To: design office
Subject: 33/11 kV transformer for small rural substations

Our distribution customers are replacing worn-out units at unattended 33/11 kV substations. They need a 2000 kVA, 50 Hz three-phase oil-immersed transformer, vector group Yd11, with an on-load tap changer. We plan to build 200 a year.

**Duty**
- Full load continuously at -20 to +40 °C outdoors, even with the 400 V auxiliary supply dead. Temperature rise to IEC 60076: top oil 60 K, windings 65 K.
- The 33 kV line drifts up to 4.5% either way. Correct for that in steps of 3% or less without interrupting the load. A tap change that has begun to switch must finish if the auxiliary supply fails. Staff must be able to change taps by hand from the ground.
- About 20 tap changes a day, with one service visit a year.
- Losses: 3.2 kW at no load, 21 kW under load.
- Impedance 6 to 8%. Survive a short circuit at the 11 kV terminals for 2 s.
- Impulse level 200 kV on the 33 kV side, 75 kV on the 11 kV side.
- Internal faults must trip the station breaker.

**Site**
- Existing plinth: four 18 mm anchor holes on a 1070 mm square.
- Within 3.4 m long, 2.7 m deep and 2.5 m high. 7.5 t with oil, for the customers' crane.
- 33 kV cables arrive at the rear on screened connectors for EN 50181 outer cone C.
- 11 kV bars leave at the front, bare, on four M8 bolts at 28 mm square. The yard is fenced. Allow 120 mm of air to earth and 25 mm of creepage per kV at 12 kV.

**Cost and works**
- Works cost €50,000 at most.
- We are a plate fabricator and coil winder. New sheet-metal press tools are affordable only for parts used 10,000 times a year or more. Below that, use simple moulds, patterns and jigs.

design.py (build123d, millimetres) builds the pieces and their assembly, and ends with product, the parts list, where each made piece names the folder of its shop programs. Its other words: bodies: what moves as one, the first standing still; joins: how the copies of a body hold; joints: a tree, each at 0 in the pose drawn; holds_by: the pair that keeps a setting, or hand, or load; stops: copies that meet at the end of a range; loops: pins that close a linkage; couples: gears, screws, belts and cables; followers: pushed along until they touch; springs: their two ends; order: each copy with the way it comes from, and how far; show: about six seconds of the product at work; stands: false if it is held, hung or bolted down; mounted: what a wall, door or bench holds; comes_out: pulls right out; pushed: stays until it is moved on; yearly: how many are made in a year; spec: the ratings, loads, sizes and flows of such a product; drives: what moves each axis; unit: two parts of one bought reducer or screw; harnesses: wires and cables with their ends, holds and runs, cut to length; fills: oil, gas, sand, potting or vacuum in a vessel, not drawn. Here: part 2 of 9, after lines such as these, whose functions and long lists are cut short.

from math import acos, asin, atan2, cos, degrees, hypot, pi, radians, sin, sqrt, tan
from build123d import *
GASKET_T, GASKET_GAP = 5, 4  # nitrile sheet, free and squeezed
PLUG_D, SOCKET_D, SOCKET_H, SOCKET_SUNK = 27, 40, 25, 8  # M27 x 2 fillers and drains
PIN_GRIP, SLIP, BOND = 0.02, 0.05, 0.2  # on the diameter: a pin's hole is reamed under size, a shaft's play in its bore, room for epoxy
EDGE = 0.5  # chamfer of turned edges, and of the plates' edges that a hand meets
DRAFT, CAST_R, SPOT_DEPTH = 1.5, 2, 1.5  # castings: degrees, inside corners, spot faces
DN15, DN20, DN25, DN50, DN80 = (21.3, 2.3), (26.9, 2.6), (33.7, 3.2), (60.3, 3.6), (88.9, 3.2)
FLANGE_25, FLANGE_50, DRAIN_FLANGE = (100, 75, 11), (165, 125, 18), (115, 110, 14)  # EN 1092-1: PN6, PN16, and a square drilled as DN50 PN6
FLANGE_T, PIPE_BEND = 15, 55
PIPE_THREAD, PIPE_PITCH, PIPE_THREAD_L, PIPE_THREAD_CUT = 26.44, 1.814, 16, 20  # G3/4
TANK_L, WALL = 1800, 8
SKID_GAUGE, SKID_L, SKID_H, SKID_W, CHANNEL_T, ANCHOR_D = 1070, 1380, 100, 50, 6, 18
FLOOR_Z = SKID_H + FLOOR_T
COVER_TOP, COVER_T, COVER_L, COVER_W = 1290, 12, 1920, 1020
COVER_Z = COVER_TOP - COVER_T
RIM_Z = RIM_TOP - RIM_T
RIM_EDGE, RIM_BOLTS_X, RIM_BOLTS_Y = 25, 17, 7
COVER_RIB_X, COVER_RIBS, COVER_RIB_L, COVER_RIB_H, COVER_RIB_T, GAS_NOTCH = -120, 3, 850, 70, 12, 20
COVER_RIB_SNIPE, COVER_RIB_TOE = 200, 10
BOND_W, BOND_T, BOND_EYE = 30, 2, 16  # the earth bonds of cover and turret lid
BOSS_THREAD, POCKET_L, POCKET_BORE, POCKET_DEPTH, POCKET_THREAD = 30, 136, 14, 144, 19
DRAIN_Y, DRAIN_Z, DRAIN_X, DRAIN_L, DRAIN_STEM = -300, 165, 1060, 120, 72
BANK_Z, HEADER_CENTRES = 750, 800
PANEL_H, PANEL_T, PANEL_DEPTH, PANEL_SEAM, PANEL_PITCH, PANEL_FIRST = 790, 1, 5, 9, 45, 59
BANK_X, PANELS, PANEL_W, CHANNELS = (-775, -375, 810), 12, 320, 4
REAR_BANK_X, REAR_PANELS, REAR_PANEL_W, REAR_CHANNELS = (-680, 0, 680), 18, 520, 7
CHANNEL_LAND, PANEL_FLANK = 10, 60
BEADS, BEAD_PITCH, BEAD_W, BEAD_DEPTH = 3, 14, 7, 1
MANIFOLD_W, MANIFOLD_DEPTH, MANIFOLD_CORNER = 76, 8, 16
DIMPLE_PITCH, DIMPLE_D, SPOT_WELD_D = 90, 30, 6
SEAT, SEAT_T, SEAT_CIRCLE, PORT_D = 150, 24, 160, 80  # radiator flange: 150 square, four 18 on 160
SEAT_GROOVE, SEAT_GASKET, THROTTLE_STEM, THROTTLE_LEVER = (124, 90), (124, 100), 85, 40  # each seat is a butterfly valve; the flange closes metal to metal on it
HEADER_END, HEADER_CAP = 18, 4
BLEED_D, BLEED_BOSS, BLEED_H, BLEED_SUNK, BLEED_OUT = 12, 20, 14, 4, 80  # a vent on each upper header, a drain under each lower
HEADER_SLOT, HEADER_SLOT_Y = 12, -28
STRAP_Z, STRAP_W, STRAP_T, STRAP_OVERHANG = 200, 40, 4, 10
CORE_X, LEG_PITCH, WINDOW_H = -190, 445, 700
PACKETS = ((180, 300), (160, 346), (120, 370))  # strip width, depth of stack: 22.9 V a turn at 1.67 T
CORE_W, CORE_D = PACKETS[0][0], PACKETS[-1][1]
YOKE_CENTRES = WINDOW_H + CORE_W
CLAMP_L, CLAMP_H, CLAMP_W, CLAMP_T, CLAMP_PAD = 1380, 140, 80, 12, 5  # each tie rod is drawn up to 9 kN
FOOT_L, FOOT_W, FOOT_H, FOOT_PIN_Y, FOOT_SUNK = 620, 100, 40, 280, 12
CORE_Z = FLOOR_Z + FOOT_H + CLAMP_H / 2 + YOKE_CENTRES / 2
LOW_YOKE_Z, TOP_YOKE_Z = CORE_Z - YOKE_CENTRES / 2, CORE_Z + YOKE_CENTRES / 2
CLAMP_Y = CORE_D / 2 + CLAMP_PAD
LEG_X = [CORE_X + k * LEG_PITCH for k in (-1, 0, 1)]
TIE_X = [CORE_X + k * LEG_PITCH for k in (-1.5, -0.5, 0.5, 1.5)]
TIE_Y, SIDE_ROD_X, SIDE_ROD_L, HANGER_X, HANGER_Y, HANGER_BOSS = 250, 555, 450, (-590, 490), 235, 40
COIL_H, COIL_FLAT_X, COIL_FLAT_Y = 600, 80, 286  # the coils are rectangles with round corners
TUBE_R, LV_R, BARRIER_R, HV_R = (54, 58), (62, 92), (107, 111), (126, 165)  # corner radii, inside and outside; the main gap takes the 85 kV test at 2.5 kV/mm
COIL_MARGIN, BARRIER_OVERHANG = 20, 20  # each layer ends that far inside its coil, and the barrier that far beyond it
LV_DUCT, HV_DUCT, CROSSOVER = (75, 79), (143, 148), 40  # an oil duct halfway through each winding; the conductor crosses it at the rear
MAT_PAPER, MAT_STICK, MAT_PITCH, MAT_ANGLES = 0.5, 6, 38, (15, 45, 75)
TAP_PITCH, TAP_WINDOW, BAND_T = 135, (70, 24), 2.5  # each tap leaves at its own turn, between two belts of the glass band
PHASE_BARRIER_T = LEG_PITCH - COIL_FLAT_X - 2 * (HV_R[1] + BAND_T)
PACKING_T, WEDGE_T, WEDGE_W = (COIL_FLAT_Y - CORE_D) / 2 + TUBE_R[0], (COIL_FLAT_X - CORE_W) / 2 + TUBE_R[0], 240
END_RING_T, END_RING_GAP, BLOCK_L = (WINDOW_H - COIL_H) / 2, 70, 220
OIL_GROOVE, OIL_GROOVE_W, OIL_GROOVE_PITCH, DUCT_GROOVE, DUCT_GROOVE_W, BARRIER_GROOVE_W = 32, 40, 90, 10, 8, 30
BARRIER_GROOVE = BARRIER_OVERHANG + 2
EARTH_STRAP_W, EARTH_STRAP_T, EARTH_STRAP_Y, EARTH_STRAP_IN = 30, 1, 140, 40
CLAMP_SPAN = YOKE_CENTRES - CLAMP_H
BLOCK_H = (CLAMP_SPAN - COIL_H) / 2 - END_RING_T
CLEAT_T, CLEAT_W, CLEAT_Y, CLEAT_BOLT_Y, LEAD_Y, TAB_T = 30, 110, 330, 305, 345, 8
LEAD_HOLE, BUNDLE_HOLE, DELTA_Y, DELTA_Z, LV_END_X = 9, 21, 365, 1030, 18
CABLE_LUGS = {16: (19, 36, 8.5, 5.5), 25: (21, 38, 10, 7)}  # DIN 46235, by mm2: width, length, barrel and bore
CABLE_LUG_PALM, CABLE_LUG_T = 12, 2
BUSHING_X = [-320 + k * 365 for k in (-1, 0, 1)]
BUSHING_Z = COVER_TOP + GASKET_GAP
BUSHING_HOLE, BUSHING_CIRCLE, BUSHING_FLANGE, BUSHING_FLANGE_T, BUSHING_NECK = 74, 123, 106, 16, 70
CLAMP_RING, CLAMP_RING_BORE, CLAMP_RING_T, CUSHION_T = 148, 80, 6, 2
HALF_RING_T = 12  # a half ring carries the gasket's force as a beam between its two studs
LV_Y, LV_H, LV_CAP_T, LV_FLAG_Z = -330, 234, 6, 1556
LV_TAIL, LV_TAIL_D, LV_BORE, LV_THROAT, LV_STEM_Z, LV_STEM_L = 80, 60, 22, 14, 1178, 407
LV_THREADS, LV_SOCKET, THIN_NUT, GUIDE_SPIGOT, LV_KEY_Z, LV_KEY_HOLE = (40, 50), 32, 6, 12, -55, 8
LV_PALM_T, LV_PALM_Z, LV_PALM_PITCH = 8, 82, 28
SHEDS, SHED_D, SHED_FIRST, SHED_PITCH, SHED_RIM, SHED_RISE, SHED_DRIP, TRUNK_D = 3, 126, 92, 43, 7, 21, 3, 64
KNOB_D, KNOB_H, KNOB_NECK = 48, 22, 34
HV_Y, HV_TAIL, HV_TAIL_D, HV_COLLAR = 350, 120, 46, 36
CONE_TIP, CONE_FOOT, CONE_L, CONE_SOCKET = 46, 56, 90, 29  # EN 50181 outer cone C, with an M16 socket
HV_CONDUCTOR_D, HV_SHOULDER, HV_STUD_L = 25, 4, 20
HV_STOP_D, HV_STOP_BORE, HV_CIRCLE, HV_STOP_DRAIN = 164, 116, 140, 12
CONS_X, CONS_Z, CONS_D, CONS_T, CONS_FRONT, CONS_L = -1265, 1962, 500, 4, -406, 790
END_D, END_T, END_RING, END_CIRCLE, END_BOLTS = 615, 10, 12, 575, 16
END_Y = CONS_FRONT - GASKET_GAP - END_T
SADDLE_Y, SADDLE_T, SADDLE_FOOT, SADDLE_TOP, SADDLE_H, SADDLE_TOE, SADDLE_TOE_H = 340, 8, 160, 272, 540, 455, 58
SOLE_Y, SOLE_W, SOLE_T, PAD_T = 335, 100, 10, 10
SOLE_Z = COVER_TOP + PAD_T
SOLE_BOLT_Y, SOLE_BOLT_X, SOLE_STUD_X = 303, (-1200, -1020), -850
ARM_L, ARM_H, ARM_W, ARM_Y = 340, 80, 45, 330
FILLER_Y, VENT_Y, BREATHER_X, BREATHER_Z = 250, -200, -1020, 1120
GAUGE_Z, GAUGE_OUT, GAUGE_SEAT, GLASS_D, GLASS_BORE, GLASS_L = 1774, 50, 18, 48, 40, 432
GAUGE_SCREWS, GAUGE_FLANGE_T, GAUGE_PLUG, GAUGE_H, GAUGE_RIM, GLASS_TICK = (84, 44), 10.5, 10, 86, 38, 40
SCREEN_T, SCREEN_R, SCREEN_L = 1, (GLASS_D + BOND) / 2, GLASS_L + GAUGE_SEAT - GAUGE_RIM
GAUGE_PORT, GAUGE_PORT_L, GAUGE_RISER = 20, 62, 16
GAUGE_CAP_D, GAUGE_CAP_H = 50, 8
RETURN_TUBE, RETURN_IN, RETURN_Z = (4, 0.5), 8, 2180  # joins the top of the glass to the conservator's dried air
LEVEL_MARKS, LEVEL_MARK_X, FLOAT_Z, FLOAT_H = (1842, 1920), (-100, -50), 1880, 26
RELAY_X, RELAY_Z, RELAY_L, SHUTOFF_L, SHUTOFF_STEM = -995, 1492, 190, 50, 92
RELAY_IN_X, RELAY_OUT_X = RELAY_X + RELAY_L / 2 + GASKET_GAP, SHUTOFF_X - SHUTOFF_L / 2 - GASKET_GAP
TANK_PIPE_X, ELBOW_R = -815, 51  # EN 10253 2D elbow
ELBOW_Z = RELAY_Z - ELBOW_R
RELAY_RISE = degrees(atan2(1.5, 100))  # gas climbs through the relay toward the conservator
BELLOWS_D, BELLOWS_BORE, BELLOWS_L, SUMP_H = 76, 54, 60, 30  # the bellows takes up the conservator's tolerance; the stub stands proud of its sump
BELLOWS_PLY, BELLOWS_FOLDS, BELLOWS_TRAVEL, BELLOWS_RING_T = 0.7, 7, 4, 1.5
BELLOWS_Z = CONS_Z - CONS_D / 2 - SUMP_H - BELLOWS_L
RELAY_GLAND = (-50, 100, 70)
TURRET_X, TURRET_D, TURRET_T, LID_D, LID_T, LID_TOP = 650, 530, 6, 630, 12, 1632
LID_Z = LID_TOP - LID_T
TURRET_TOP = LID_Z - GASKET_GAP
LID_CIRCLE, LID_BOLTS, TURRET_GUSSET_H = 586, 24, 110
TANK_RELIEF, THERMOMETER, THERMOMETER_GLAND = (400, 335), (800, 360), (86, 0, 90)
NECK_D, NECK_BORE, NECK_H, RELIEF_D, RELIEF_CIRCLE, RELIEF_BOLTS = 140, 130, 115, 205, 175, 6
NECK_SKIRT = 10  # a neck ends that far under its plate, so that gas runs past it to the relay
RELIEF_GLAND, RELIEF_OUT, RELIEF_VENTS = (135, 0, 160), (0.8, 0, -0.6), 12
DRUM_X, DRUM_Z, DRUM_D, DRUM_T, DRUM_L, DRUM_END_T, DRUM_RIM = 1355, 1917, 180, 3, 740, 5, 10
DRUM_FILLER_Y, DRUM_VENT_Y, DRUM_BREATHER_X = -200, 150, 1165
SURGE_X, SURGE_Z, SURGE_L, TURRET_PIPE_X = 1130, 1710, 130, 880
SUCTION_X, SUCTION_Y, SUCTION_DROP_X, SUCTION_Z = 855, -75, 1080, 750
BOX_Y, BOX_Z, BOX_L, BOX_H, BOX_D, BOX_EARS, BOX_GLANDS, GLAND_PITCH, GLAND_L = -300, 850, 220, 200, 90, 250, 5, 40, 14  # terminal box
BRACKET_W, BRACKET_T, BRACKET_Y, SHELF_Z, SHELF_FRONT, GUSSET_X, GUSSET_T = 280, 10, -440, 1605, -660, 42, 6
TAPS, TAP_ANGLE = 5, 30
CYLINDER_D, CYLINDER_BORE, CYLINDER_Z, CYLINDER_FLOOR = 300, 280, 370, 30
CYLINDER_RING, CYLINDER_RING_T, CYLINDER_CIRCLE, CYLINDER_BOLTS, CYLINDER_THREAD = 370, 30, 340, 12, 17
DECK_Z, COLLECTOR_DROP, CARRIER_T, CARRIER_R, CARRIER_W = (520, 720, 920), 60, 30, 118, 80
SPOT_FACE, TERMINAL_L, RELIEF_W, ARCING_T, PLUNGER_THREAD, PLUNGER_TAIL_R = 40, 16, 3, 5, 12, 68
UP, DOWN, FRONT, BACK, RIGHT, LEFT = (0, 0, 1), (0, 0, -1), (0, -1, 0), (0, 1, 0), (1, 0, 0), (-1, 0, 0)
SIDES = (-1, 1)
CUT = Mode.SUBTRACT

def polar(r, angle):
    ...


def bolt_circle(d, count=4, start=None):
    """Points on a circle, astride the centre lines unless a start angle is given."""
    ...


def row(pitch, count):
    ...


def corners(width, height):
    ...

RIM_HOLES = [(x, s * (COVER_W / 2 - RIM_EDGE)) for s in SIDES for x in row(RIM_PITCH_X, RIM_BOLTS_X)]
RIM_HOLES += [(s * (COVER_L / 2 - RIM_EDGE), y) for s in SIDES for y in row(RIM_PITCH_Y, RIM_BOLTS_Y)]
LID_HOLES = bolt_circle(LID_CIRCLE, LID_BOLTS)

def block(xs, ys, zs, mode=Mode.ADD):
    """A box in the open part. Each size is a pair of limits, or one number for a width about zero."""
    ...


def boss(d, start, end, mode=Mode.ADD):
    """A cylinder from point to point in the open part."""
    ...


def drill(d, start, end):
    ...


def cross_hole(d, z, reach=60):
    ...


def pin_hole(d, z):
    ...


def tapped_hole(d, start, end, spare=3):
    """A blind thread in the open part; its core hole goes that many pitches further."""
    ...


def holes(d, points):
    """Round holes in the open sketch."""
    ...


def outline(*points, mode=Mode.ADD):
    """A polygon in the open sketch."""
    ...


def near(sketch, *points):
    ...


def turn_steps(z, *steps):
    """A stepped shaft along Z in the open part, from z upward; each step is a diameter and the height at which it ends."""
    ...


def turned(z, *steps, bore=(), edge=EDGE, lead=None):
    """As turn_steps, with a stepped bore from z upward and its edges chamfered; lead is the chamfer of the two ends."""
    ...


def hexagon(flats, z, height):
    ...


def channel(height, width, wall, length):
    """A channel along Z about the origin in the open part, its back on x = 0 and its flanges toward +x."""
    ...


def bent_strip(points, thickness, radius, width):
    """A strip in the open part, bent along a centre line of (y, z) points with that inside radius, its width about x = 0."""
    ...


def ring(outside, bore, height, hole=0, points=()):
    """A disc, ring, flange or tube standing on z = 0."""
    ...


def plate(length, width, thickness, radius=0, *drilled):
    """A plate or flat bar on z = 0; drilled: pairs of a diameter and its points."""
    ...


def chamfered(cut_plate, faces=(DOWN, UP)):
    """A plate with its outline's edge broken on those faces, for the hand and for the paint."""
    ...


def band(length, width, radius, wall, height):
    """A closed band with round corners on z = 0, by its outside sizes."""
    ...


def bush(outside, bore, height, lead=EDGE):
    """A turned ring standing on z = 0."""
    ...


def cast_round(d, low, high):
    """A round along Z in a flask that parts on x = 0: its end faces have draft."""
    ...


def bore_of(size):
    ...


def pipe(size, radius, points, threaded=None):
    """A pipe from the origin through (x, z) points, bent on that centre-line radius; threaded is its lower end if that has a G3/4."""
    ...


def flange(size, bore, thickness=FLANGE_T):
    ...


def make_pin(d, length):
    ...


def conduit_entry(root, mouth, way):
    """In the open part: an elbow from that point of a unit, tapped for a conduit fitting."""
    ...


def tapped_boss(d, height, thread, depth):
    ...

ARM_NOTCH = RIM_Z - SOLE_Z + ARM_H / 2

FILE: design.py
def arm_holes(hand):
    return [(ARM_Y - SOLE_BOLT_Y, ARM_H / 2, hand * (x + (ARM_L + TANK_L) / 2)) for x in SOLE_BOLT_X]


def conservator_arm(hand):
    """A channel that butts on the end wall, notched to clear the rim."""
    wall_end = hand * ARM_L / 2
    with BuildPart() as part:
        channel(ARM_H, ARM_W, CHANNEL_T, ARM_L)
        block((0, ARM_W), (ARM_NOTCH, ARM_H), (wall_end, wall_end - hand * ((COVER_L - TANK_L) / 2 + 1)), CUT)
        for x, y, z in arm_holes(hand):
            drill(14, (x, y, z), (x, 0, z))
    return part.part


def make_front_arm():
    return conservator_arm(1)


def make_rear_arm():
    return conservator_arm(-1)


def make_rating_plate():
    return plate(240, 160, 1, 5)


def make_drain_stub():
    return ring(DN50[0], bore_of(DN50), DRAIN_X - DRAIN_L / 2 - GASKET_GAP - TANK_L / 2 + WALL)


def square_flange(bore, thickness=FLANGE_T, hole=DRAIN_FLANGE[2]):
    side, circle, _ = DRAIN_FLANGE
    return plate(side, side, thickness, 8, (hole, bolt_circle(circle)), *[(bore, [(0, 0)])] * bool(bore))


def make_drain_flange():
    return square_flange(DN50[0] + 0.4)


def make_drain_gasket():
    return square_flange(54, GASKET_T)


def make_drain_blank():
    return square_flange(0, 10)


def valve_head(stem):
    """Neck, top plate and the two stop pins of a quarter-turn valve, in the open part."""
    turn_steps(20, (30, stem - 6), (50, stem))
    for x, y in ((18, -11), (-11, 18)):
        boss(6, (x, y, stem), (x, y, stem + 7))
    drill(12.1, (0, 0, 0), (0, 0, stem))


def valve_lever(stem, length):
    turn_steps(0, (12, stem), (16, stem + 6))
    block((0, length), 16, (stem, stem + 6))


def make_drain_valve():
    with BuildPart() as part:
        boss(78, (-DRAIN_L / 2, 0, 0), (DRAIN_L / 2, 0, 0))
        for x in (-DRAIN_L / 2, DRAIN_L / 2 - FLANGE_T):
            with Locations(Plane.YZ.offset(x).location):
                add(square_flange(0, hole=12))
        valve_head(DRAIN_STEM)
        drill(38, (-DRAIN_L / 2, 0, 0), (DRAIN_L / 2, 0, 0))
        drill(52.1, (0, 0, -23.05), (0, 0, 23.05))
    return part.part


def make_drain_valve_plug():
    with BuildPart() as part:
        Cylinder(26, 46)
        valve_lever(DRAIN_STEM, 110)
        drill(32, (-30, 0, 0), (30, 0, 0))
    return part.part


def make_terminal_box():
    with BuildPart() as part:
        with BuildSketch():
            RectangleRounded(BOX_L, BOX_H, 12)
        extrude(amount=BOX_D - 15)
        with BuildSketch(Plane.XY.offset(BOX_D - 15)):
            RectangleRounded(BOX_L + 6, BOX_H + 6, 15)
        extrude(amount=15)
        add(plate(44, BOX_EARS + 40, 6, 10, (13, [(0, y) for y in row(BOX_EARS, 2)])))
        for x in row(GLAND_PITCH, BOX_GLANDS):
            boss(28, (x, BOX_H / 2, BOX_D / 2), (x, BOX_H / 2 + GLAND_L, BOX_D / 2))
        boss(34, (0, -BOX_H / 2, BOX_D / 2), (0, -BOX_H / 2 - GLAND_L, BOX_D / 2))  # gland for the station's cable
    return part.part


# ================================================================ Radiators
def channel_section(foot, lift):
    """The (x, z) outline of an oil channel, with the beads that stiffen its face."""
    shoulder, top = foot - PANEL_DEPTH * tan(radians(PANEL_FLANK)), lift + PANEL_DEPTH
    beads = [p for x in row(BEAD_PITCH, BEADS) for p in ((x - BEAD_W / 2, top), (x, top - BEAD_DEPTH), (x + BEAD_W / 2, top))]
    return [(-foot, lift), (-shoulder, top), *beads, (shoulder, top), (foot, lift)]


def pressed_face(width, channels, lift):
    """The solid under one face of a radiator sheet, on a flat seam at z = lift: channels between two deeper manifolds with weld dimples."""
    manifold_y, pitch = (PANEL_H - MANIFOLD_W) / 2 - PANEL_SEAM, (width - 2 * PANEL_SEAM + CHANNEL_LAND) / channels
    dimples = [p for x in range(DIMPLE_PITCH, width // 2, DIMPLE_PITCH) for p in corners(2 * x, 2 * manifold_y)]
    with BuildPart() as form:
        block(width, PANEL_H, (-2, lift))
        with BuildSketch(Plane.XZ), GridLocations(pitch, 0, channels, 1):
            outline(*channel_section((pitch - CHANNEL_LAND) / 2, lift))
        extrude(amount=manifold_y, both=True)
        for s in SIDES:
            with BuildSketch(Plane.XY.offset(lift)) as manifold:
                with Locations((0, s * manifold_y)):
                    Rectangle(width - 2 * PANEL_SEAM, MANIFOLD_W)
                chamfer(manifold.vertices().group_by(lambda corner: abs(corner.Y))[-1], MANIFOLD_CORNER)
            extrude(amount=MANIFOLD_DEPTH, taper=PANEL_FLANK)
        with Locations(*[(x, y, lift + MANIFOLD_DEPTH / 2) for x, y in dimples]):
            Cone(SPOT_WELD_D / 2, DIMPLE_D / 2, MANIFOLD_DEPTH, mode=CUT)
    return form.part


def radiator_sheet(width, channels):
    outer, inner = pressed_face(width, channels, PANEL_T), pressed_face(width, channels, 0)
    with BuildPart() as part:
        add(outer)
        add(inner, mode=CUT)
        for y in row(HEADER_CENTRES, 2):
            drill(DN80[0], (0, y, -1), (0, y, 2 * PANEL_DEPTH))
    return part.part


def make_radiator_sheet():
    return radiator_sheet(PANEL_W, CHANNELS)


def make_rear_radiator_sheet():
    return radiator_sheet(REAR_PANEL_W, REAR_CHANNELS)


def panels_along(panels):
    """Where the panels stand on a header, from its flange's face."""
    return [PANEL_FIRST + k * PANEL_PITCH for k in range(panels)]


def header_length(panels):
    return panels_along(panels)[-1] + HEADER_END


def header(panels):
    with BuildPart() as part:
        add(ring(DN80[0], bore_of(DN80), header_length(panels)))
        for z in panels_along(panels):  # a slot into each panel
            block(DN80[0], (-DN80[0], HEADER_SLOT_Y), (z - HEADER_SLOT / 2, z + HEADER_SLOT / 2), CUT)
        drill(BLEED_BOSS + 0.25, (0, 0, BLEED_OUT), (0, DN80[0], BLEED_OUT))
    return part.part


def make_header():
    return header(PANELS)


def make_rear_header():
    return header(REAR_PANELS)


def make_bleed_boss():
    return tapped_boss(BLEED_BOSS, BLEED_H, BLEED_D, BLEED_H)


def make_bleed_plug():
    with BuildPart() as part:
        turn_steps(-10, (BLEED_D, 0), (17, 2))
        hexagon(13, 2, 5)
    return part.part


def make_header_cap():
    return ring(92, 0, HEADER_CAP)


def make_header_flange():
    return plate(SEAT, SEAT, FLANGE_T, 12, (DN80[0] + 0.4, [(0, 0)]), (18, bolt_circle(SEAT_CIRCLE)))


def make_radiator_gasket():
    return ring(*SEAT_GASKET, GASKET_T)


def radiator_strap(panels):
    return plate((panels - 1) * PANEL_PITCH + 2 * STRAP_OVERHANG, STRAP_W, STRAP_T)


def make_radiator_strap():
    return radiator_strap(PANELS)


def make_rear_radiator_strap():
    return radiator_strap(REAR_PANELS)


def make_radiator_tie():
    return plate(BANK_X[1] - BANK_X[0] + 20, 50, 6)


# ================================================================ Cover
def make_cover():
    with BuildPart() as part:
        with BuildSketch():
            RectangleRounded(COVER_L, COVER_W, 6)
            holes(14, RIM_HOLES)
            holes(BUSHING_HOLE, [(x, y) for x in BUSHING_X for y in (LV_Y, HV_Y)])
            holes(CYLINDER_BORE, [(TURRET_X, 0)])
            holes(11, [(TURRET_X + x, y) for x, y in bolt_circle(CYLINDER_CIRCLE, CYLINDER_BOLTS)])
            holes(DN50[0] + 0.4, [(TANK_PIPE_X, 0)])
            holes(NECK_D + 0.4, [TANK_RELIEF])
            holes(22.4, [THERMOMETER])
        extrude(amount=COVER_T)
    return chamfered(part.part)


def make_cover_rib():
    """Hangs under y = 0; gas passes its notches on the way to the relay."""
    end, knee = COVER_RIB_L / 2, COVER_RIB_L / 2 - COVER_RIB_SNIPE
    with BuildPart() as part:
        with BuildSketch():
            outline((-end, 0), (-end, -COVER_RIB_TOE), (-knee, -COVER_RIB_H), (knee, -COVER_RIB_H), (end, -COVER_RIB_TOE), (end, 0))
            holes(GAS_NOTCH, [(x, 0) for x in row(COVER_RIB_L / 4, 3)])
        extrude(amount=COVER_RIB_T / 2, both=True)
    return part.part


def make_sole_pad():
    return plate(80, SOLE_W, PAD_T)


def make_hanger_boss():
    return tapped_boss(45, HANGER_BOSS, 20, HANGER_BOSS)


def bond_line(edge, grip):
    """An earth bond runs from under a bolt's head round the edge of the flanges to its nut."""
    top, out, low = BOND_T / 2, edge + 2 * BOND_T, -grip - BOND_T / 2
    return [(-BOND_EYE, top), (out, top), (out, low), (-BOND_EYE, low)]


COVER_BOND = bond_line(RIM_EDGE, COVER_TOP - RIM_Z), 13  # centre line, hole
LID_BOND = bond_line((LID_D - LID_CIRCLE) / 2, LID_TOP - TURRET_TOP + FLANGE_T), 11


def earth_bond(line, hole):
    with BuildPart() as part:
        bent_strip(line, BOND_T, BOND_T, BOND_W)
        Hole(hole / 2)
    return part.part


def make_cover_bond():
    return earth_bond(*COVER_BOND)


def make_thermometer_pocket():
    with BuildPart() as part:  # 124 into the oil
        turned(-POCKET_L, (22, 0), (SOCKET_D, SOCKET_H), lead=1)
        drill(POCKET_BORE, (0, 0, SOCKET_H), (0, 0, SOCKET_H - POCKET_DEPTH))
        tapped_hole(PLUG_D, (0, 0, SOCKET_H), (0, 0, SOCKET_H - POCKET_THREAD), spare=1.5)
    return part.part


def make_thermometer():
    with BuildPart() as part:
        turn_steps(-140, (10, -16), (PLUG_D, 0), (18, 50))
        hexagon(32, 0, 12)
        boss(100, (0, -22, 90), (0, 26, 90))
        drill(90, (0, 23, 90), (0, 26, 90))
        conduit_entry((0, 0, 90), THERMOMETER_GLAND, RIGHT)
    return part.part


def make_relief_neck():
    """It stands proud of its flange as the gasket's stop, and so do the turret and the conservator's shell."""
    return ring(NECK_D, NECK_BORE, NECK_SKIRT + COVER_T + NECK_H + GASKET_GAP)


def make_relief_flange():
    return ring(RELIEF_D, NECK_D + 0.4, FLANGE_T, 11, bolt_circle(RELIEF_CIRCLE, RELIEF_BOLTS))


def make_relief_gasket():
    return ring(RELIEF_D - 4, NECK_D + 2, GASKET_T, 11, bolt_circle(RELIEF_CIRCLE, RELIEF_BOLTS))


def make_relief_valve():
    """Spring-loaded disc under a hood with a toothed ring of vents, and its trip switch on top."""
    with BuildPart() as part:
        with BuildSketch(Plane.XZ):
            outline((62, 0), (102, 0), (108, 14), (108, 62), (110, 62), (110, 84), (92, 116), (50, 126), (50, 140), (0, 140), (0, 24), (62, 24))
        revolve(axis=Axis.Z)
        with BuildSketch(*[Plane((*polar(72, a), 0), x_dir=(*polar(1, a + 90), 0), z_dir=(*polar(1, a), 0)) for a in range(0, 360, 360 // RELIEF_VENTS)]):
            outline((-18, 62), (-3, 32), (3, 32), (18, 62))
        extrude(amount=40, mode=CUT)
        with BuildSketch(Plane.XY.offset(140)):
            RectangleRounded(132, 90, 20)
        extrude(amount=56)
        for x in (-44, 30, 42):  # ribs and the flanges of the switch's cover
            block((x - 2, x + 2), 96, (140, 199))
        boss(14, (0, 70, 110), (0, 70, 134))  # bleed screw
        conduit_entry((60, 0, 178), RELIEF_GLAND, RELIEF_OUT)
        for u, v in bolt_circle(RELIEF_CIRCLE, RELIEF_BOLTS):
            drill(10, (u, v, 0), (u, v, 20))
    return part.part


# ================================================================ Bushings
def lv_porcelain():
    """Three sheds; z = 0 is the face that sits on the gasket. The throat in its head centres the stem."""
    trunk, tip, neck, rim, tail = TRUNK_D / 2, SHED_D / 2, BUSHING_NECK / 2, BUSHING_FLANGE / 2, LV_TAIL_D / 2
    levels = [SHED_FIRST + k * SHED_PITCH for k in range(SHEDS)]
    sheds = [p for z in levels for p in ((trunk, z + SHED_DRIP), (tip, z), (tip, z + SHED_RIM), (trunk, z + SHED_RISE))]
    chin, knob = LV_H - KNOB_H, KNOB_D / 2
    head = [(KNOB_NECK / 2, chin - 6), (KNOB_NECK / 2, chin), (knob, chin + 4), (knob, LV_H)]
    bore = [(LV_THROAT / 2, LV_H), (LV_THROAT / 2, levels[-1] + 10), (LV_BORE / 2, levels[-1]), (LV_BORE / 2, -LV_TAIL)]
    with BuildPart() as part:
        with BuildSketch(Plane.XZ) as section:
            outline((tail, -LV_TAIL), (tail, -40), (neck, -25), (neck, 0), (rim, 0), (rim, BUSHING_FLANGE_T), (trunk, BUSHING_FLANGE_T), *sheds[:-1], *head, *bore)
            fillet([v for v in section.vertices() if abs(v.X - tip) < 0.01], 3.5)
            fillet([v for v in section.vertices() if abs(v.X - trunk) < 0.01 and v.Y > SHED_FIRST], 8)
            fillet(near(section, *head[:2]), 2)
            fillet(near(section, *head[2:], (tail, -LV_TAIL)), 7)
        revolve(axis=Axis.Z)
    return part.part


def make_lv_insulator():
    """The cross hole takes the stem's key pin and lets oil into the bore, which is bled by easing the nut on the cap."""
    with BuildPart() as part:
        add(lv_porcelain())
        cross_hole(LV_KEY_HOLE, LV_KEY_Z)
    return part.part


def make_bushing_gasket():
    return ring(BUSHING_FLANGE, BUSHING_NECK + 1, GASKET_T)


def half_ring(outside, thickness, bolt_holes=()):
    with BuildPart() as part:
        with BuildSketch():
            Circle(outside / 2)
            Circle(CLAMP_RING_BORE / 2, mode=CUT)
            if bolt_holes:
                holes(11, bolt_holes)
            with Locations((0, 1)):
                Rectangle(outside, outside, align=(Align.CENTER, Align.MIN), mode=Mode.INTERSECT)
        extrude(amount=thickness)
    return part.part


def make_lv_clamp():
    """Half of the ring that presses the porcelain's collar down."""
    return half_ring(CLAMP_RING, HALF_RING_T, bolt_circle(BUSHING_CIRCLE))


def make_lv_cushion():
    return half_ring(BUSHING_FLANGE, CUSHION_T)


STEM_KEY_Z = BUSHING_Z + LV_KEY_Z - LV_STEM_Z


def make_lv_stem():
    with BuildPart() as part:
        add(make_pin(12, LV_STEM_L))
        pin_hole(5, STEM_KEY_Z)
    return part.part


def make_lv_seal():
    """Stretched onto its stem."""
    return ring(34, 11.5, GASKET_T)


def make_lv_cap():
    return bush(35, 12.5, LV_CAP_T)


def make_stem_guide():
    """Cushions the porcelain's foot and centres the stem in it."""
    with BuildPart() as part:
        turned(-LV_CAP_T, (40, 0), (LV_BORE - 1, GUIDE_SPIGOT), bore=[(12.5, GUIDE_SPIGOT)])
    return part.part


LV_PALM_HOLES = [(x, -LV_PALM_T / 2, LV_PALM_Z + z) for x, z in corners(LV_PALM_PITCH, LV_PALM_PITCH)]


def lv_flag_casting():
    with BuildPart() as part:
        turn_steps(0, (26, 46))
        with BuildSketch(Plane.XZ) as palm:
            outline((-12, 36), (12, 36), (28, 50), (28, 112), (-28, 112), (-28, 50))
            fillet(palm.vertices().group_by(Axis.Y)[-1], 4)
        extrude(amount=LV_PALM_T / 2, both=True)
        fillet(part.edges(Select.NEW), 1)
    return part.part


def make_lv_flag():
    with BuildPart() as part:
        add(lv_flag_casting())
        for x, y, z in LV_PALM_HOLES:
            drill(9, (x, y, z), (x, -y, z))
        tapped_hole(12, (0, 0, 0), (0, 0, LV_SOCKET))
    return part.part


HV_TOP, HV_FOOT = HV_COLLAR + CONE_L, -HV_TAIL - HV_SHOULDER


def make_hv_conductor():
    """The resin fills its cross hole, which keys it against the connector's screw."""
    with BuildPart() as part:
        turned(HV_FOOT - HV_STUD_L, (12, HV_FOOT - RELIEF_W), (9.5, HV_FOOT), (HV_CONDUCTOR_D, HV_TOP))
        tapped_hole(16, (0, 0, HV_TOP), (0, 0, HV_TOP - CONE_SOCKET))
        cross_hole(10, 0)
    return part.part


def make_hv_insulator():
    """Epoxy, cast round its conductor; z = 0 is the face that sits on the gasket."""
    core, neck, rim, tail = HV_CONDUCTOR_D / 2, BUSHING_NECK / 2, BUSHING_FLANGE / 2, HV_TAIL_D / 2
    conductor = make_hv_conductor()
    with BuildPart() as part:
        with BuildSketch(Plane.XZ) as section:
            outline((0, -HV_TAIL), (tail, -HV_TAIL), (neck, -40), (neck, 0), (rim, 0), (rim, BUSHING_FLANGE_T), (neck, BUSHING_FLANGE_T), (neck, HV_COLLAR),
                    (CONE_FOOT / 2, HV_COLLAR), (CONE_TIP / 2, HV_TOP), (core, HV_TOP), (core, HV_COLLAR), (0, HV_COLLAR))
            fillet(near(section, (tail, -HV_TAIL)), 6)
            fillet(near(section, (neck, BUSHING_FLANGE_T), (CONE_TIP / 2, HV_TOP)), 3)
        revolve(axis=Axis.Z)
        add(conductor, mode=CUT)
    return part.part


def make_hv_stop_ring():
    """The clamp closes on it, which sets the gasket's squeeze and spares the resin flange; rain runs off through its gap."""
    with BuildPart() as part:
        add(ring(HV_STOP_D, HV_STOP_BORE, GASKET_GAP + BUSHING_FLANGE_T, 10, bolt_circle(HV_CIRCLE)))
        block(HV_STOP_DRAIN, (0, HV_STOP_D), HV_STOP_D, CUT)
    return part.part


def make_hv_clamp():
    return ring(HV_STOP_D, CLAMP_RING_BORE, CLAMP_RING_T, 11, bolt_circle(HV_CIRCLE))


# ================================================================ Core and coils
def stacked(strip):
    """Packets of sheared strip, stacked along Z; strip gives the outline for half a strip's width."""
    with BuildPart() as part:
        for width, depth in PACKETS:
            with BuildSketch():
                outline(*strip(width / 2))
            extrude(amount=depth / 2, both=True)
    return part.part


def make_yoke():
    """Mitred at both ends and notched for the centre leg; the window is toward +y. Step laps are drawn as one plane"""
    with BuildPart() as part:
        add(stacked(lambda h: [(-LEG_PITCH - h, -h), (LEG_PITCH + h, -h), (LEG_PITCH - h, h), (h, h), (0, 0), (-h, h), (h - LEG_PITCH, h)]))
        with Locations((0, -CORE_W / 2, -EARTH_STRAP_Y)):  # two sheets part round the earth strap
            block(EARTH_STRAP_W, (0, EARTH_STRAP_IN), EARTH_STRAP_T, CUT)
    return part.part


def make_outer_leg():
    end = YOKE_CENTRES / 2
    return stacked(lambda h: [(-h, -end - h), (h, h - end), (h, end - h), (-h, end + h)])


def make_centre_leg():
    end = YOKE_CENTRES / 2
    return stacked(lambda h: [(0, -end), (h, h - end), (h, end - h), (0, end), (-h, end - h), (-h, h - end)])


def clamp_holes(outer_d, outer_places, tie_ways):
    """Diameter, mouth and way of the holes for side rods, tie rods, and hangers or feet. The flange at +y faces away from the coils."""
    side = [(22, (0, 0, z), RIGHT) for z in row(2 * SIDE_ROD_X, 2)]
    tie = [(18, (TIE_Y - CLAMP_Y, -way[1] * CLAMP_H / 2, z), way) for way in tie_ways for z in row(LEG_PITCH, len(TIE_X))]
    return side + tie + [(outer_d, (HANGER_Y - CLAMP_Y, CLAMP_H / 2, z), FRONT) for z in outer_places]


TOP_CLAMP_HOLES = clamp_holes(22, [s * x for x in HANGER_X for s in SIDES], (BACK, FRONT))  # one piece serves front and rear
BOTTOM_CLAMP_HOLES = clamp_holes(14, row(LEG_PITCH, len(LEG_X)), (BACK,))


def yoke_clamp(bolt_holes):
    with BuildPart() as part:
        channel(CLAMP_H, CLAMP_W, CLAMP_T, CLAMP_L)
        for d, mouth, way in bolt_holes:
            drill(d, mouth, Vector(mouth) + Vector(way) * CLAMP_T)
    return part.part


def make_top_clamp():
    return yoke_clamp(TOP_CLAMP_HOLES)


def make_bottom_clamp():
    return yoke_clamp(BOTTOM_CLAMP_HOLES)


def make_clamp_pad():
    return plate(2 * LEG_PITCH + CORE_W, CLAMP_H, CLAMP_PAD)


FOOT_STEPS = [(depth + 2, LOW_YOKE_Z - width / 2 - FLOOR_Z) for width, depth in PACKETS[:2]]  # length and level of each packet's seat
FOOT_RECESSES = ((32, HANGER_Y), (44, FOOT_PIN_Y))  # for a bolt's head and a locating pin's weld


def make_core_foot():
    with BuildPart() as part:
        add(plate(FOOT_W, FOOT_L, FOOT_H, 0, (13, [(0, s * HANGER_Y) for s in SIDES]), (26, [(0, s * FOOT_PIN_Y) for s in SIDES])))
        for length, level in FOOT_STEPS:
            block(FOOT_W, length, (level, FOOT_H), CUT)
        for s in SIDES:
            for d, y in FOOT_RECESSES:
                drill(d, (0, s * y, 0), (0, s * y, FOOT_SUNK))
    return part.part


def earth_strap_line():
    """From between the yoke's sheets, which the side rods press on it, to the top of the rear clamp."""
    yoke, low = (CORE_W - CLAMP_H) / 2, EARTH_STRAP_T / 2
    return [(EARTH_STRAP_Y, yoke - EARTH_STRAP_IN), (EARTH_STRAP_Y, yoke + 5), (CLAMP_Y, yoke + 5), (CLAMP_Y, low), (CLAMP_Y + 50, low)]


def make_core_earth_strap():
    with BuildPart() as part:
        bent_strip(earth_strap_line(), EARTH_STRAP_T, 2 * EARTH_STRAP_T, EARTH_STRAP_W)
    return part.part


def coil(radii, height):
    """A layer round a leg, between two corner radii."""
    return band(COIL_FLAT_X + 2 * radii[1], COIL_FLAT_Y + 2 * radii[1], radii[1], radii[1] - radii[0], height)


def make_core_tube():
    """It clears the leg by 3.5 or more as the coil is lowered; packings and wedges are driven in afterwards."""
    return coil(TUBE_R, COIL_H)


def make_coil_packing():
    return plate(COIL_FLAT_X, PACKING_T, COIL_H)


def make_coil_wedge():
    return plate(WEDGE_W, COIL_H, WEDGE_T)


def ducted_coil(radii, duct):
    with BuildPart() as part:
        add(coil(radii, COIL_H))
        add(coil(duct, COIL_H), mode=CUT)
        block(CROSSOVER, tuple(COIL_FLAT_Y / 2 + r for r in duct), (COIL_MARGIN, COIL_H - COIL_MARGIN))
    return part.part


def duct_mat(duct, crossed=False):
    """Sticks glued on paper, wound in to keep a duct open; crossed: the conductor passes through it."""
    paper = coil((duct[1] - MAT_PAPER, duct[1]), COIL_H)
    with BuildPart() as part:
        with BuildSketch():
            with GridLocations(0, MAT_PITCH, 1, COIL_FLAT_Y // MAT_PITCH):
                Rectangle(LEG_PITCH, MAT_STICK)
            with GridLocations(CROSSOVER + MAT_STICK, 0, 2, 1):
                Rectangle(MAT_STICK, 2 * LEG_PITCH)
            for x, y in corners(COIL_FLAT_X, COIL_FLAT_Y):
                with Locations(*[Pos(x, y) * Rot(Z=degrees(atan2(y, x)) // 90 * 90 + angle) for angle in MAT_ANGLES]):
                    Rectangle(2 * duct[1], MAT_STICK, align=(Align.MIN, Align.CENTER))
        extrude(amount=COIL_H)
        add(coil(duct, COIL_H), mode=Mode.INTERSECT)
        add(paper)
        if crossed:
            block(CROSSOVER, (0, LEG_PITCH), (COIL_MARGIN, COIL_H - COIL_MARGIN), CUT)
    return part.part


def make_core_duct_mat():
    return duct_mat((TUBE_R[1], LV_R[0]))


def make_lv_winding():
    return ducted_coil(LV_R, LV_DUCT)


def make_lv_duct_mat():
    return duct_mat(LV_DUCT, crossed=True)


def make_inner_gap_mat():
    return duct_mat((LV_R[1], BARRIER_R[0]))


def make_main_barrier():
    return coil(BARRIER_R, COIL_H + 2 * BARRIER_OVERHANG)


def make_outer_gap_mat():
    return duct_mat((BARRIER_R[1], HV_R[0]))


def make_hv_winding():
    return ducted_coil(HV_R, HV_DUCT)


def make_hv_duct_mat():
    return duct_mat(HV_DUCT, crossed=True)


def make_coil_band():
    """Glass tape in epoxy, wound on under tension and parted round the taps."""
    with BuildPart() as part:
        add(coil((HV_R[1], HV_R[1] + BAND_T), COIL_H))
        with BuildSketch(Plane.XZ), Locations((0, COIL_H / 2)), GridLocations(0, TAP_PITCH, 1, TAPS):
            SlotOverall(*TAP_WINDOW)
        extrude(amount=LEG_PITCH, mode=CUT)
    return part.part


RING_GROOVES = [(sum(duct) / 2, DUCT_GROOVE_W, DUCT_GROOVE) for duct in (LV_DUCT, HV_DUCT)] + [(sum(BARRIER_R) / 2, BARRIER_GROOVE_W, BARRIER_GROOVE)]  # radius, width, depth


def make_end_ring():
    """One half; the leads pass between the two. Its face at z = 0 bears on the windings, its back on yoke and blocks, and the grooves let oil into the ducts."""
    with BuildPart() as part:
        add(coil((LV_R[0], HV_R[1]), END_RING_T))
        for r, width, depth in RING_GROOVES:
            add(coil((r - width / 2, r + width / 2), depth), mode=CUT)
        block((-LEG_PITCH, END_RING_GAP / 2), 2 * LEG_PITCH, (0, END_RING_T), CUT)
        with GridLocations(0, OIL_GROOVE_PITCH, 1, 4):
            block(LEG_PITCH, OIL_GROOVE_W, (0, OIL_GROOVE), CUT)
    return part.part


def make_coil_block():
    return plate(BLOCK_L, CLAMP_W, BLOCK_H)


def make_phase_barrier():
    """It fills the gap between two coils, so that their flat sides bear on each other in a fault."""
    return plate(2 * TIE_Y - 60, WINDOW_H, PHASE_BARRIER_T)


def make_tie_rod_sleeve():
    return ring(30, 16.5, CLAMP_SPAN)


def make_cleat_tab():
    length = CLEAT_BOLT_Y + 25 - CLAMP_Y - CLAMP_T
    with BuildPart() as part:
        block((-25, length - 25), 60, (0, TAB_T))
        Hole(6.5)
    return part.part


def make_lead_cleat():
    with BuildPart() as part:
        with BuildSketch():
            RectangleRounded(CLEAT_W, YOKE_CENTRES + 80, 10)
            holes(13, [(CLEAT_Y - CLEAT_BOLT_Y, z) for z in row(YOKE_CENTRES, 2)])
            holes(BUNDLE_HOLE, [(CLEAT_Y - LEAD_Y, z - CORE_Z) for z in DECK_Z])
            holes(LEAD_HOLE, [(CLEAT_Y - DELTA_Y, DELTA_Z - CORE_Z)])
        extrude(amount=CLEAT_T)
    return part.part


def lug_mouth(section):
    _, length, barrel, _ = CABLE_LUGS[section]
    return 0, length, barrel / 2 + 0.25


def make_cable_lug(section, hole):
    """Its palm lies on z = 0 and its barrel points toward +y."""
    (width, length, barrel, bore), mouth = CABLE_LUGS[section], lug_mouth(section)
    with BuildPart() as part:
        add(plate(width, 2 * CABLE_LUG_PALM, CABLE_LUG_T, 6, (hole, [(0, 0)])))
        block(bore, (CABLE_LUG_PALM, length), (0, CABLE_LUG_T))
        boss(barrel, (0, CABLE_LUG_PALM + 2, mouth[2]), mouth)
        drill(bore, (0, CABLE_LUG_PALM + 4, mouth[2]), mouth)
    return part.part


# ================================================================ Conservator
def shell_ports(rear, oil_pipe, vent_y, filler_y):
    """Stock drill size, distance from the rear end, and side (-1 below) of the holes for oil pipe, breather pipe, drain and filler."""
    return [(int(4 * (d + 0.4)) / 4, rear - y, side) for d, y, side in ((oil_pipe[0], 0, -1), (DN20[0], vent_y, -1), (SOCKET_D, filler_y, -1), (SOCKET_D, filler_y, 1))]


CONS_PORTS = shell_ports(CONS_FRONT + CONS_L, DN50, VENT_Y, FILLER_Y)

DRUM_PORTS = shell_ports(DRUM_L / 2, DN25, DRUM_VENT_Y, DRUM_FILLER_Y)


def rolled_shell(outside, wall, length, openings):
    """Along Z from its rear end, with +y up."""
    with BuildPart() as part:
        add(ring(outside, outside - 2 * wall, length))
        for d, z, side in openings:
            drill(d, (0, 0, z), (0, side * outside, z))
    return part.part


def make_conservator_shell():
    return rolled_shell(CONS_D, CONS_T, CONS_L + GASKET_GAP, CONS_PORTS)


def make_conservator_back():
    return chamfered(ring(CONS_D + 8, 0, 6), [UP])  # the shell's fillet weld takes the inner edge


def make_conservator_flange():
    return chamfered(ring(END_D, CONS_D + 0.4, END_RING, 10, bolt_circle(END_CIRCLE, END_BOLTS, 0)))


def make_conservator_gasket():
    return ring(END_D - 4, CONS_D + 6, GASKET_T, 11, bolt_circle(END_CIRCLE, END_BOLTS, 0))


def make_conservator_cover():
    with BuildPart() as part:
        with BuildSketch():
            Circle(END_D / 2)
            holes(12, bolt_circle(END_CIRCLE, END_BOLTS, 0))
            holes(GAUGE_PORT, [(0, GAUGE_Z - CONS_Z)])
            holes(RETURN_TUBE[0] + BOND, [(0, RETURN_Z - CONS_Z)])
            holes(8, [(x, y + GAUGE_Z - CONS_Z) for x, y in corners(*GAUGE_SCREWS)])
        extrude(amount=END_T)
        for z in LEVEL_MARKS:
            block(LEVEL_MARK_X, (z - CONS_Z - 1.5, z - CONS_Z + 1.5), (END_T - 0.3, END_T), CUT)
    return chamfered(part.part)


def saddle_line():
    """The free edge, from the toe over the top to the heel."""
    knee = SADDLE_FOOT + (SADDLE_TOP - SADDLE_FOOT) * SADDLE_TOE_H / SADDLE_H
    return [(SADDLE_TOE, 0), (SADDLE_TOE, SADDLE_TOE_H), (knee, SADDLE_TOE_H), (SADDLE_TOP, SADDLE_H), (-SADDLE_TOP, SADDLE_H), (-SADDLE_FOOT, 0)]


def make_saddle():
    """Its edges stay square where they are welded to the shell and the sole."""
    with BuildPart() as part:
        with BuildSketch():
            outline(*saddle_line())
            holes(CONS_D, [(0, CONS_Z - SOLE_Z - SOLE_T)])
            holes(22, [(s * (SADDLE_TOP - 36), SADDLE_H - 34) for s in SIDES])  # for slings
        extrude(amount=SADDLE_T / 2, both=True)
        chamfer(part.edges().filter_by(GeomType.LINE).filter_by(Plane.XY).filter_by(lambda edge: edge.center().Y > EDGE), EDGE)
    return part.part


def make_saddle_sole():
    with BuildPart() as part:
        block((-SADDLE_FOOT, SADDLE_TOE), SOLE_W, SOLE_T)
        with Locations(*[(x - CONS_X, SOLE_Y - SOLE_BOLT_Y) for x in (*SOLE_BOLT_X, SOLE_STUD_X)]):
            Hole(7)
    return chamfered(part.part)


def make_plug_socket():
    return tapped_boss(SOCKET_D, SOCKET_H, PLUG_D, SOCKET_H)


def elbow(run, rise):
    return [(run, 0), (run, rise)]


def dog_leg(level, run, top):
    return [(0, level), (run, level), (run, top)]


RELAY_SLOPE = Pos(TANK_PIPE_X, 0, ELBOW_Z) * Rot(Y=RELAY_RISE) * Pos(-TANK_PIPE_X, 0, -ELBOW_Z)  # the relay's line leans on the tank pipe's mitre
RELAY_OUT = (RELAY_SLOPE * Pos(RELAY_OUT_X, 0, RELAY_Z)).position
CONS_RUN = RELAY_OUT.X - CONS_X

# Each pipe's size, bend radius and corners
CONS_PIPE = DN50, 90, [(-CONS_RUN, CONS_RUN * tan(radians(RELAY_RISE))), (-CONS_RUN, BELLOWS_Z - RELAY_OUT.Z)]
BREATHER_PIPE = DN20, PIPE_BEND, dog_leg(160, CONS_X - BREATHER_X, CONS_Z + CONS_D / 2 - 25 - BREATHER_Z)
TURRET_PIPE = DN25, PIPE_BEND, elbow(TURRET_PIPE_X - (SURGE_X - SURGE_L / 2 - GASKET_GAP), LID_Z - SURGE_Z)
DRUM_PIPE = DN25, PIPE_BEND, elbow(DRUM_X - (SURGE_X + SURGE_L / 2 + GASKET_GAP), DRUM_Z - DRUM_D / 2 + 15 - SURGE_Z)
DRUM_BREATHER_PIPE = DN20, PIPE_BEND, dog_leg(SURGE_Z - BREATHER_Z, DRUM_X - DRUM_BREATHER_X, DRUM_Z + DRUM_D / 2 - 15 - BREATHER_Z)
SUCTION_END = SUCTION_DROP_X - SUCTION_X, SUCTION_Z - LID_Z
SUCTION_PIPE = DN20, PIPE_BEND, [(0, 100), (SUCTION_END[0], 0), SUCTION_END]


def make_conservator_pipe():
    return pipe(*CONS_PIPE)


def make_bellows():
    return ring(BELLOWS_D, BELLOWS_BORE, BELLOWS_L)


def make_bellows_ring():
    return ring(BELLOWS_D, DN50[0] + 0.2, BELLOWS_RING_T)


def make_conservator_stub():
    return ring(DN50[0], bore_of(DN50), 2 * SUMP_H)


def make_tank_pipe():
    with BuildPart() as part:
        add(ring(DN50[0], bore_of(DN50), RELAY_Z - COVER_Z))
        split(bisect_by=Plane(Pos(Z=ELBOW_Z - COVER_Z) * Rot(Y=RELAY_RISE)), keep=Keep.BOTTOM)
    return part.part


def make_relay_stub():
    return ring(DN50[0], bore_of(DN50), TANK_PIPE_X - ELBOW_R - RELAY_IN_X)


def make_pipe_elbow():
    with BuildPart() as part:
        with BuildSketch(Plane.XZ), Locations((ELBOW_R, 0)):
            Circle(DN50[0] / 2)
            Circle(bore_of(DN50) / 2, mode=CUT)
        revolve(axis=Axis.Z, revolution_arc=90)
    return part.part


def make_relay_flange():
    return flange(FLANGE_50, DN50[0] + 0.4)


def make_relay_gasket():
    return plate(130, 130, GASKET_T, 30, (54, [(0, 0)]), (17, bolt_circle(FLANGE_50[1])))


def make_breather_pipe():
    return pipe(*BREATHER_PIPE, threaded=(0, 0))


def make_breather():
    with BuildPart() as part:  # silica gel over an oil trap
        turn_steps(-270, (70, -225), (120, -210), (100, -30), (120, -15), (42, 16))
        drill(PIPE_THREAD, (0, 0, 0), (0, 0, PIPE_THREAD_L))
        drill(18, (0, 0, -270), (0, 0, 0))
    return part.part


def make_gas_relay():
    with BuildPart() as part:
        boss(90, (-RELAY_L / 2, 0, 0), (RELAY_L / 2, 0, 0))
        with BuildSketch(Plane.XY.offset(-70)):
            RectangleRounded(120, 124, 20)
        extrude(amount=145)
        with BuildSketch(Plane.XY.offset(75)):
            RectangleRounded(152, 150, 12)
        extrude(amount=62)
        fillet(part.edges().group_by(Axis.Z)[-1], 6)
        for x in (-RELAY_L / 2, RELAY_L / 2 - 18):
            with Locations(Plane.YZ.offset(x).location):
                add(ring(FLANGE_50[0], 0, 18, 16, bolt_circle(FLANGE_50[1])))
        with Locations((0, 0, 95)):  # seam of the lid
            add(band(154, 152, 13, 2.5, 1.5), mode=CUT)
        for x, y in corners(122, 120):
            boss(12, (x, y, 137), (x, y, 143))
        block(102, 140, (-45, 70))  # flaps over the two sight glasses
        for z in (84, 120):
            boss(14, (0, -81, z), (0, 81, z))
        boss(16, (70, -50, 100), (104, -50, 100))  # gas sampling cock
        conduit_entry((RELAY_GLAND[0], 70, 110), RELAY_GLAND, DOWN)
        drill(52, (-RELAY_L / 2, 0, 0), (RELAY_L / 2, 0, 0))
    return part.part


def make_shutoff_valve():
    with BuildPart() as part:
        with Locations(Plane.YZ.offset(-SHUTOFF_L / 2).location):
            add(plate(130, 130, SHUTOFF_L, 20, (FLANGE_50[2], bolt_circle(FLANGE_50[1]))))
        valve_head(SHUTOFF_STEM)
        drill(50, (-SHUTOFF_L / 2, 0, 0), (SHUTOFF_L / 2, 0, 0))
    return part.part


def make_shutoff_valve_disc():
    with BuildPart() as part:
        boss(49.6, (0, -2, 0), (0, 2, 0))
        valve_lever(SHUTOFF_STEM, 70)
    return part.part


def gauge_casting(stock=0):
    """Flange on z = 0, socket toward +y; stock stands on the three faces that are machined."""
    flange, body = cast_round(116, -stock, GAUGE_FLANGE_T + SPOT_DEPTH), cast_round(56, GAUGE_FLANGE_T, GAUGE_H + stock)
    socket = Pos(0, 0, GAUGE_OUT) * Rot(X=-90) * cast_round(62, -10, GAUGE_RIM + stock)
    with BuildPart() as part:
        add(body)
        for feature in (socket, flange):
            add(feature)
            fillet(part.edges(Select.NEW), CAST_R)
    return part.part


def make_gauge_foot():
    """The glass is cemented in the socket; the drain screw goes in from the front."""
    with BuildPart() as part:
        add(gauge_casting())
        block(120, 120, (-5, 0), CUT)
        block(60, 60, (GAUGE_H, GAUGE_H + 5), CUT)
        drill(64, (0, GAUGE_RIM, GAUGE_OUT), (0, 60, GAUGE_OUT))
        drill(GAUGE_PORT, (0, 0, 0), (0, 0, GAUGE_PORT_L))
        Hole(6)
        drill(GAUGE_RISER, (0, 0, GAUGE_OUT), (0, GAUGE_SEAT, GAUGE_OUT))
        drill(GLASS_D + 0.3, (0, GAUGE_SEAT, GAUGE_OUT), (0, GAUGE_RIM, GAUGE_OUT))
        for x, y in corners(*GAUGE_SCREWS):
            drill(9, (x, y, 0), (x, y, GAUGE_FLANGE_T))
            drill(18, (x, y, GAUGE_FLANGE_T), (x, y, GAUGE_FLANGE_T + 2 * SPOT_DEPTH))
    return part.part


def make_gauge_gasket():
    return ring(116, GAUGE_PORT, GASKET_T, 9, corners(*GAUGE_SCREWS))


GLASS_TICKS, GLASS_TICK_D = [(z - 0.5, z + 0.5) for z in range(GLASS_TICK, GLASS_L, GLASS_TICK)], GLASS_D - 0.4


def make_gauge_glass():
    with BuildPart() as part:
        turn_steps(0, *[step for low, high in GLASS_TICKS for step in ((GLASS_D, low), (GLASS_TICK_D, high))], (GLASS_D, GLASS_L))
        Hole(GLASS_BORE / 2)
    return part.part


def make_gauge_screen():
    """A white half shell behind the glass, against which oil and float are read."""
    with BuildPart() as part:
        with BuildSketch(Plane.XZ), Locations((SCREEN_R, 0)):
            Rectangle(SCREEN_T, SCREEN_L, align=Align.MIN)
        revolve(axis=Axis.Z, revolution_arc=180)
    return part.part


def make_gauge_cap():
    level = GAUGE_CAP_H / 2
    with BuildPart() as part:
        turned(-GAUGE_PLUG, (GLASS_BORE - 0.3, 0), (GAUGE_CAP_D, GAUGE_CAP_H), lead=1)
        drill(6, (0, 0, -GAUGE_PLUG), (0, 0, GAUGE_CAP_H - 1.5))
        drill(RETURN_TUBE[0] + BOND, (0, 0, level), (0, GLASS_D, level))  # for the return tube
    return part.part


GLASS_Y, GLASS_Z = END_Y - GASKET_GAP - GAUGE_OUT, GAUGE_Z + GAUGE_SEAT
RETURN_Y, RETURN_TOP = GLASS_Y + GAUGE_CAP_D / 2 - RETURN_IN, GLASS_Z + GLASS_L + GAUGE_CAP_H / 2
RETURN_PIPE = RETURN_TUBE, 10, dog_leg((END_Y + END_T - RETURN_Y) / 2, RETURN_TOP - RETURN_Z, END_Y + END_T - RETURN_Y)


def make_gauge_return():
    return pipe(*RETURN_PIPE)


def make_float():
    with BuildPart() as part:
        turn_steps(0, (GLASS_BORE - 1, FLOAT_H))
        fillet(part.edges().filter_by(GeomType.CIRCLE), 6)
    return part.part


# ================================================================ Turret and small conservator
def make_turret():
    return ring(TURRET_D, TURRET_D - 2 * TURRET_T, LID_Z - COVER_TOP)


def make_turret_flange():
    return chamfered(ring(LID_D, TURRET_D + 0.4, FLANGE_T, 12, LID_HOLES))


def make_turret_gusset():
    """Hangs under the flange, with its back on x = 0."""
    reach = (LID_D - TURRET_D) / 2
    with BuildPart() as part:
        with BuildSketch():
            outline((0, -TURRET_GUSSET_H), (10, -TURRET_GUSSET_H), (reach, reach - TURRET_GUSSET_H), (reach, 0), (10, 0), (0, -10))
        extrude(amount=GUSSET_T / 2, both=True)
    return part.part
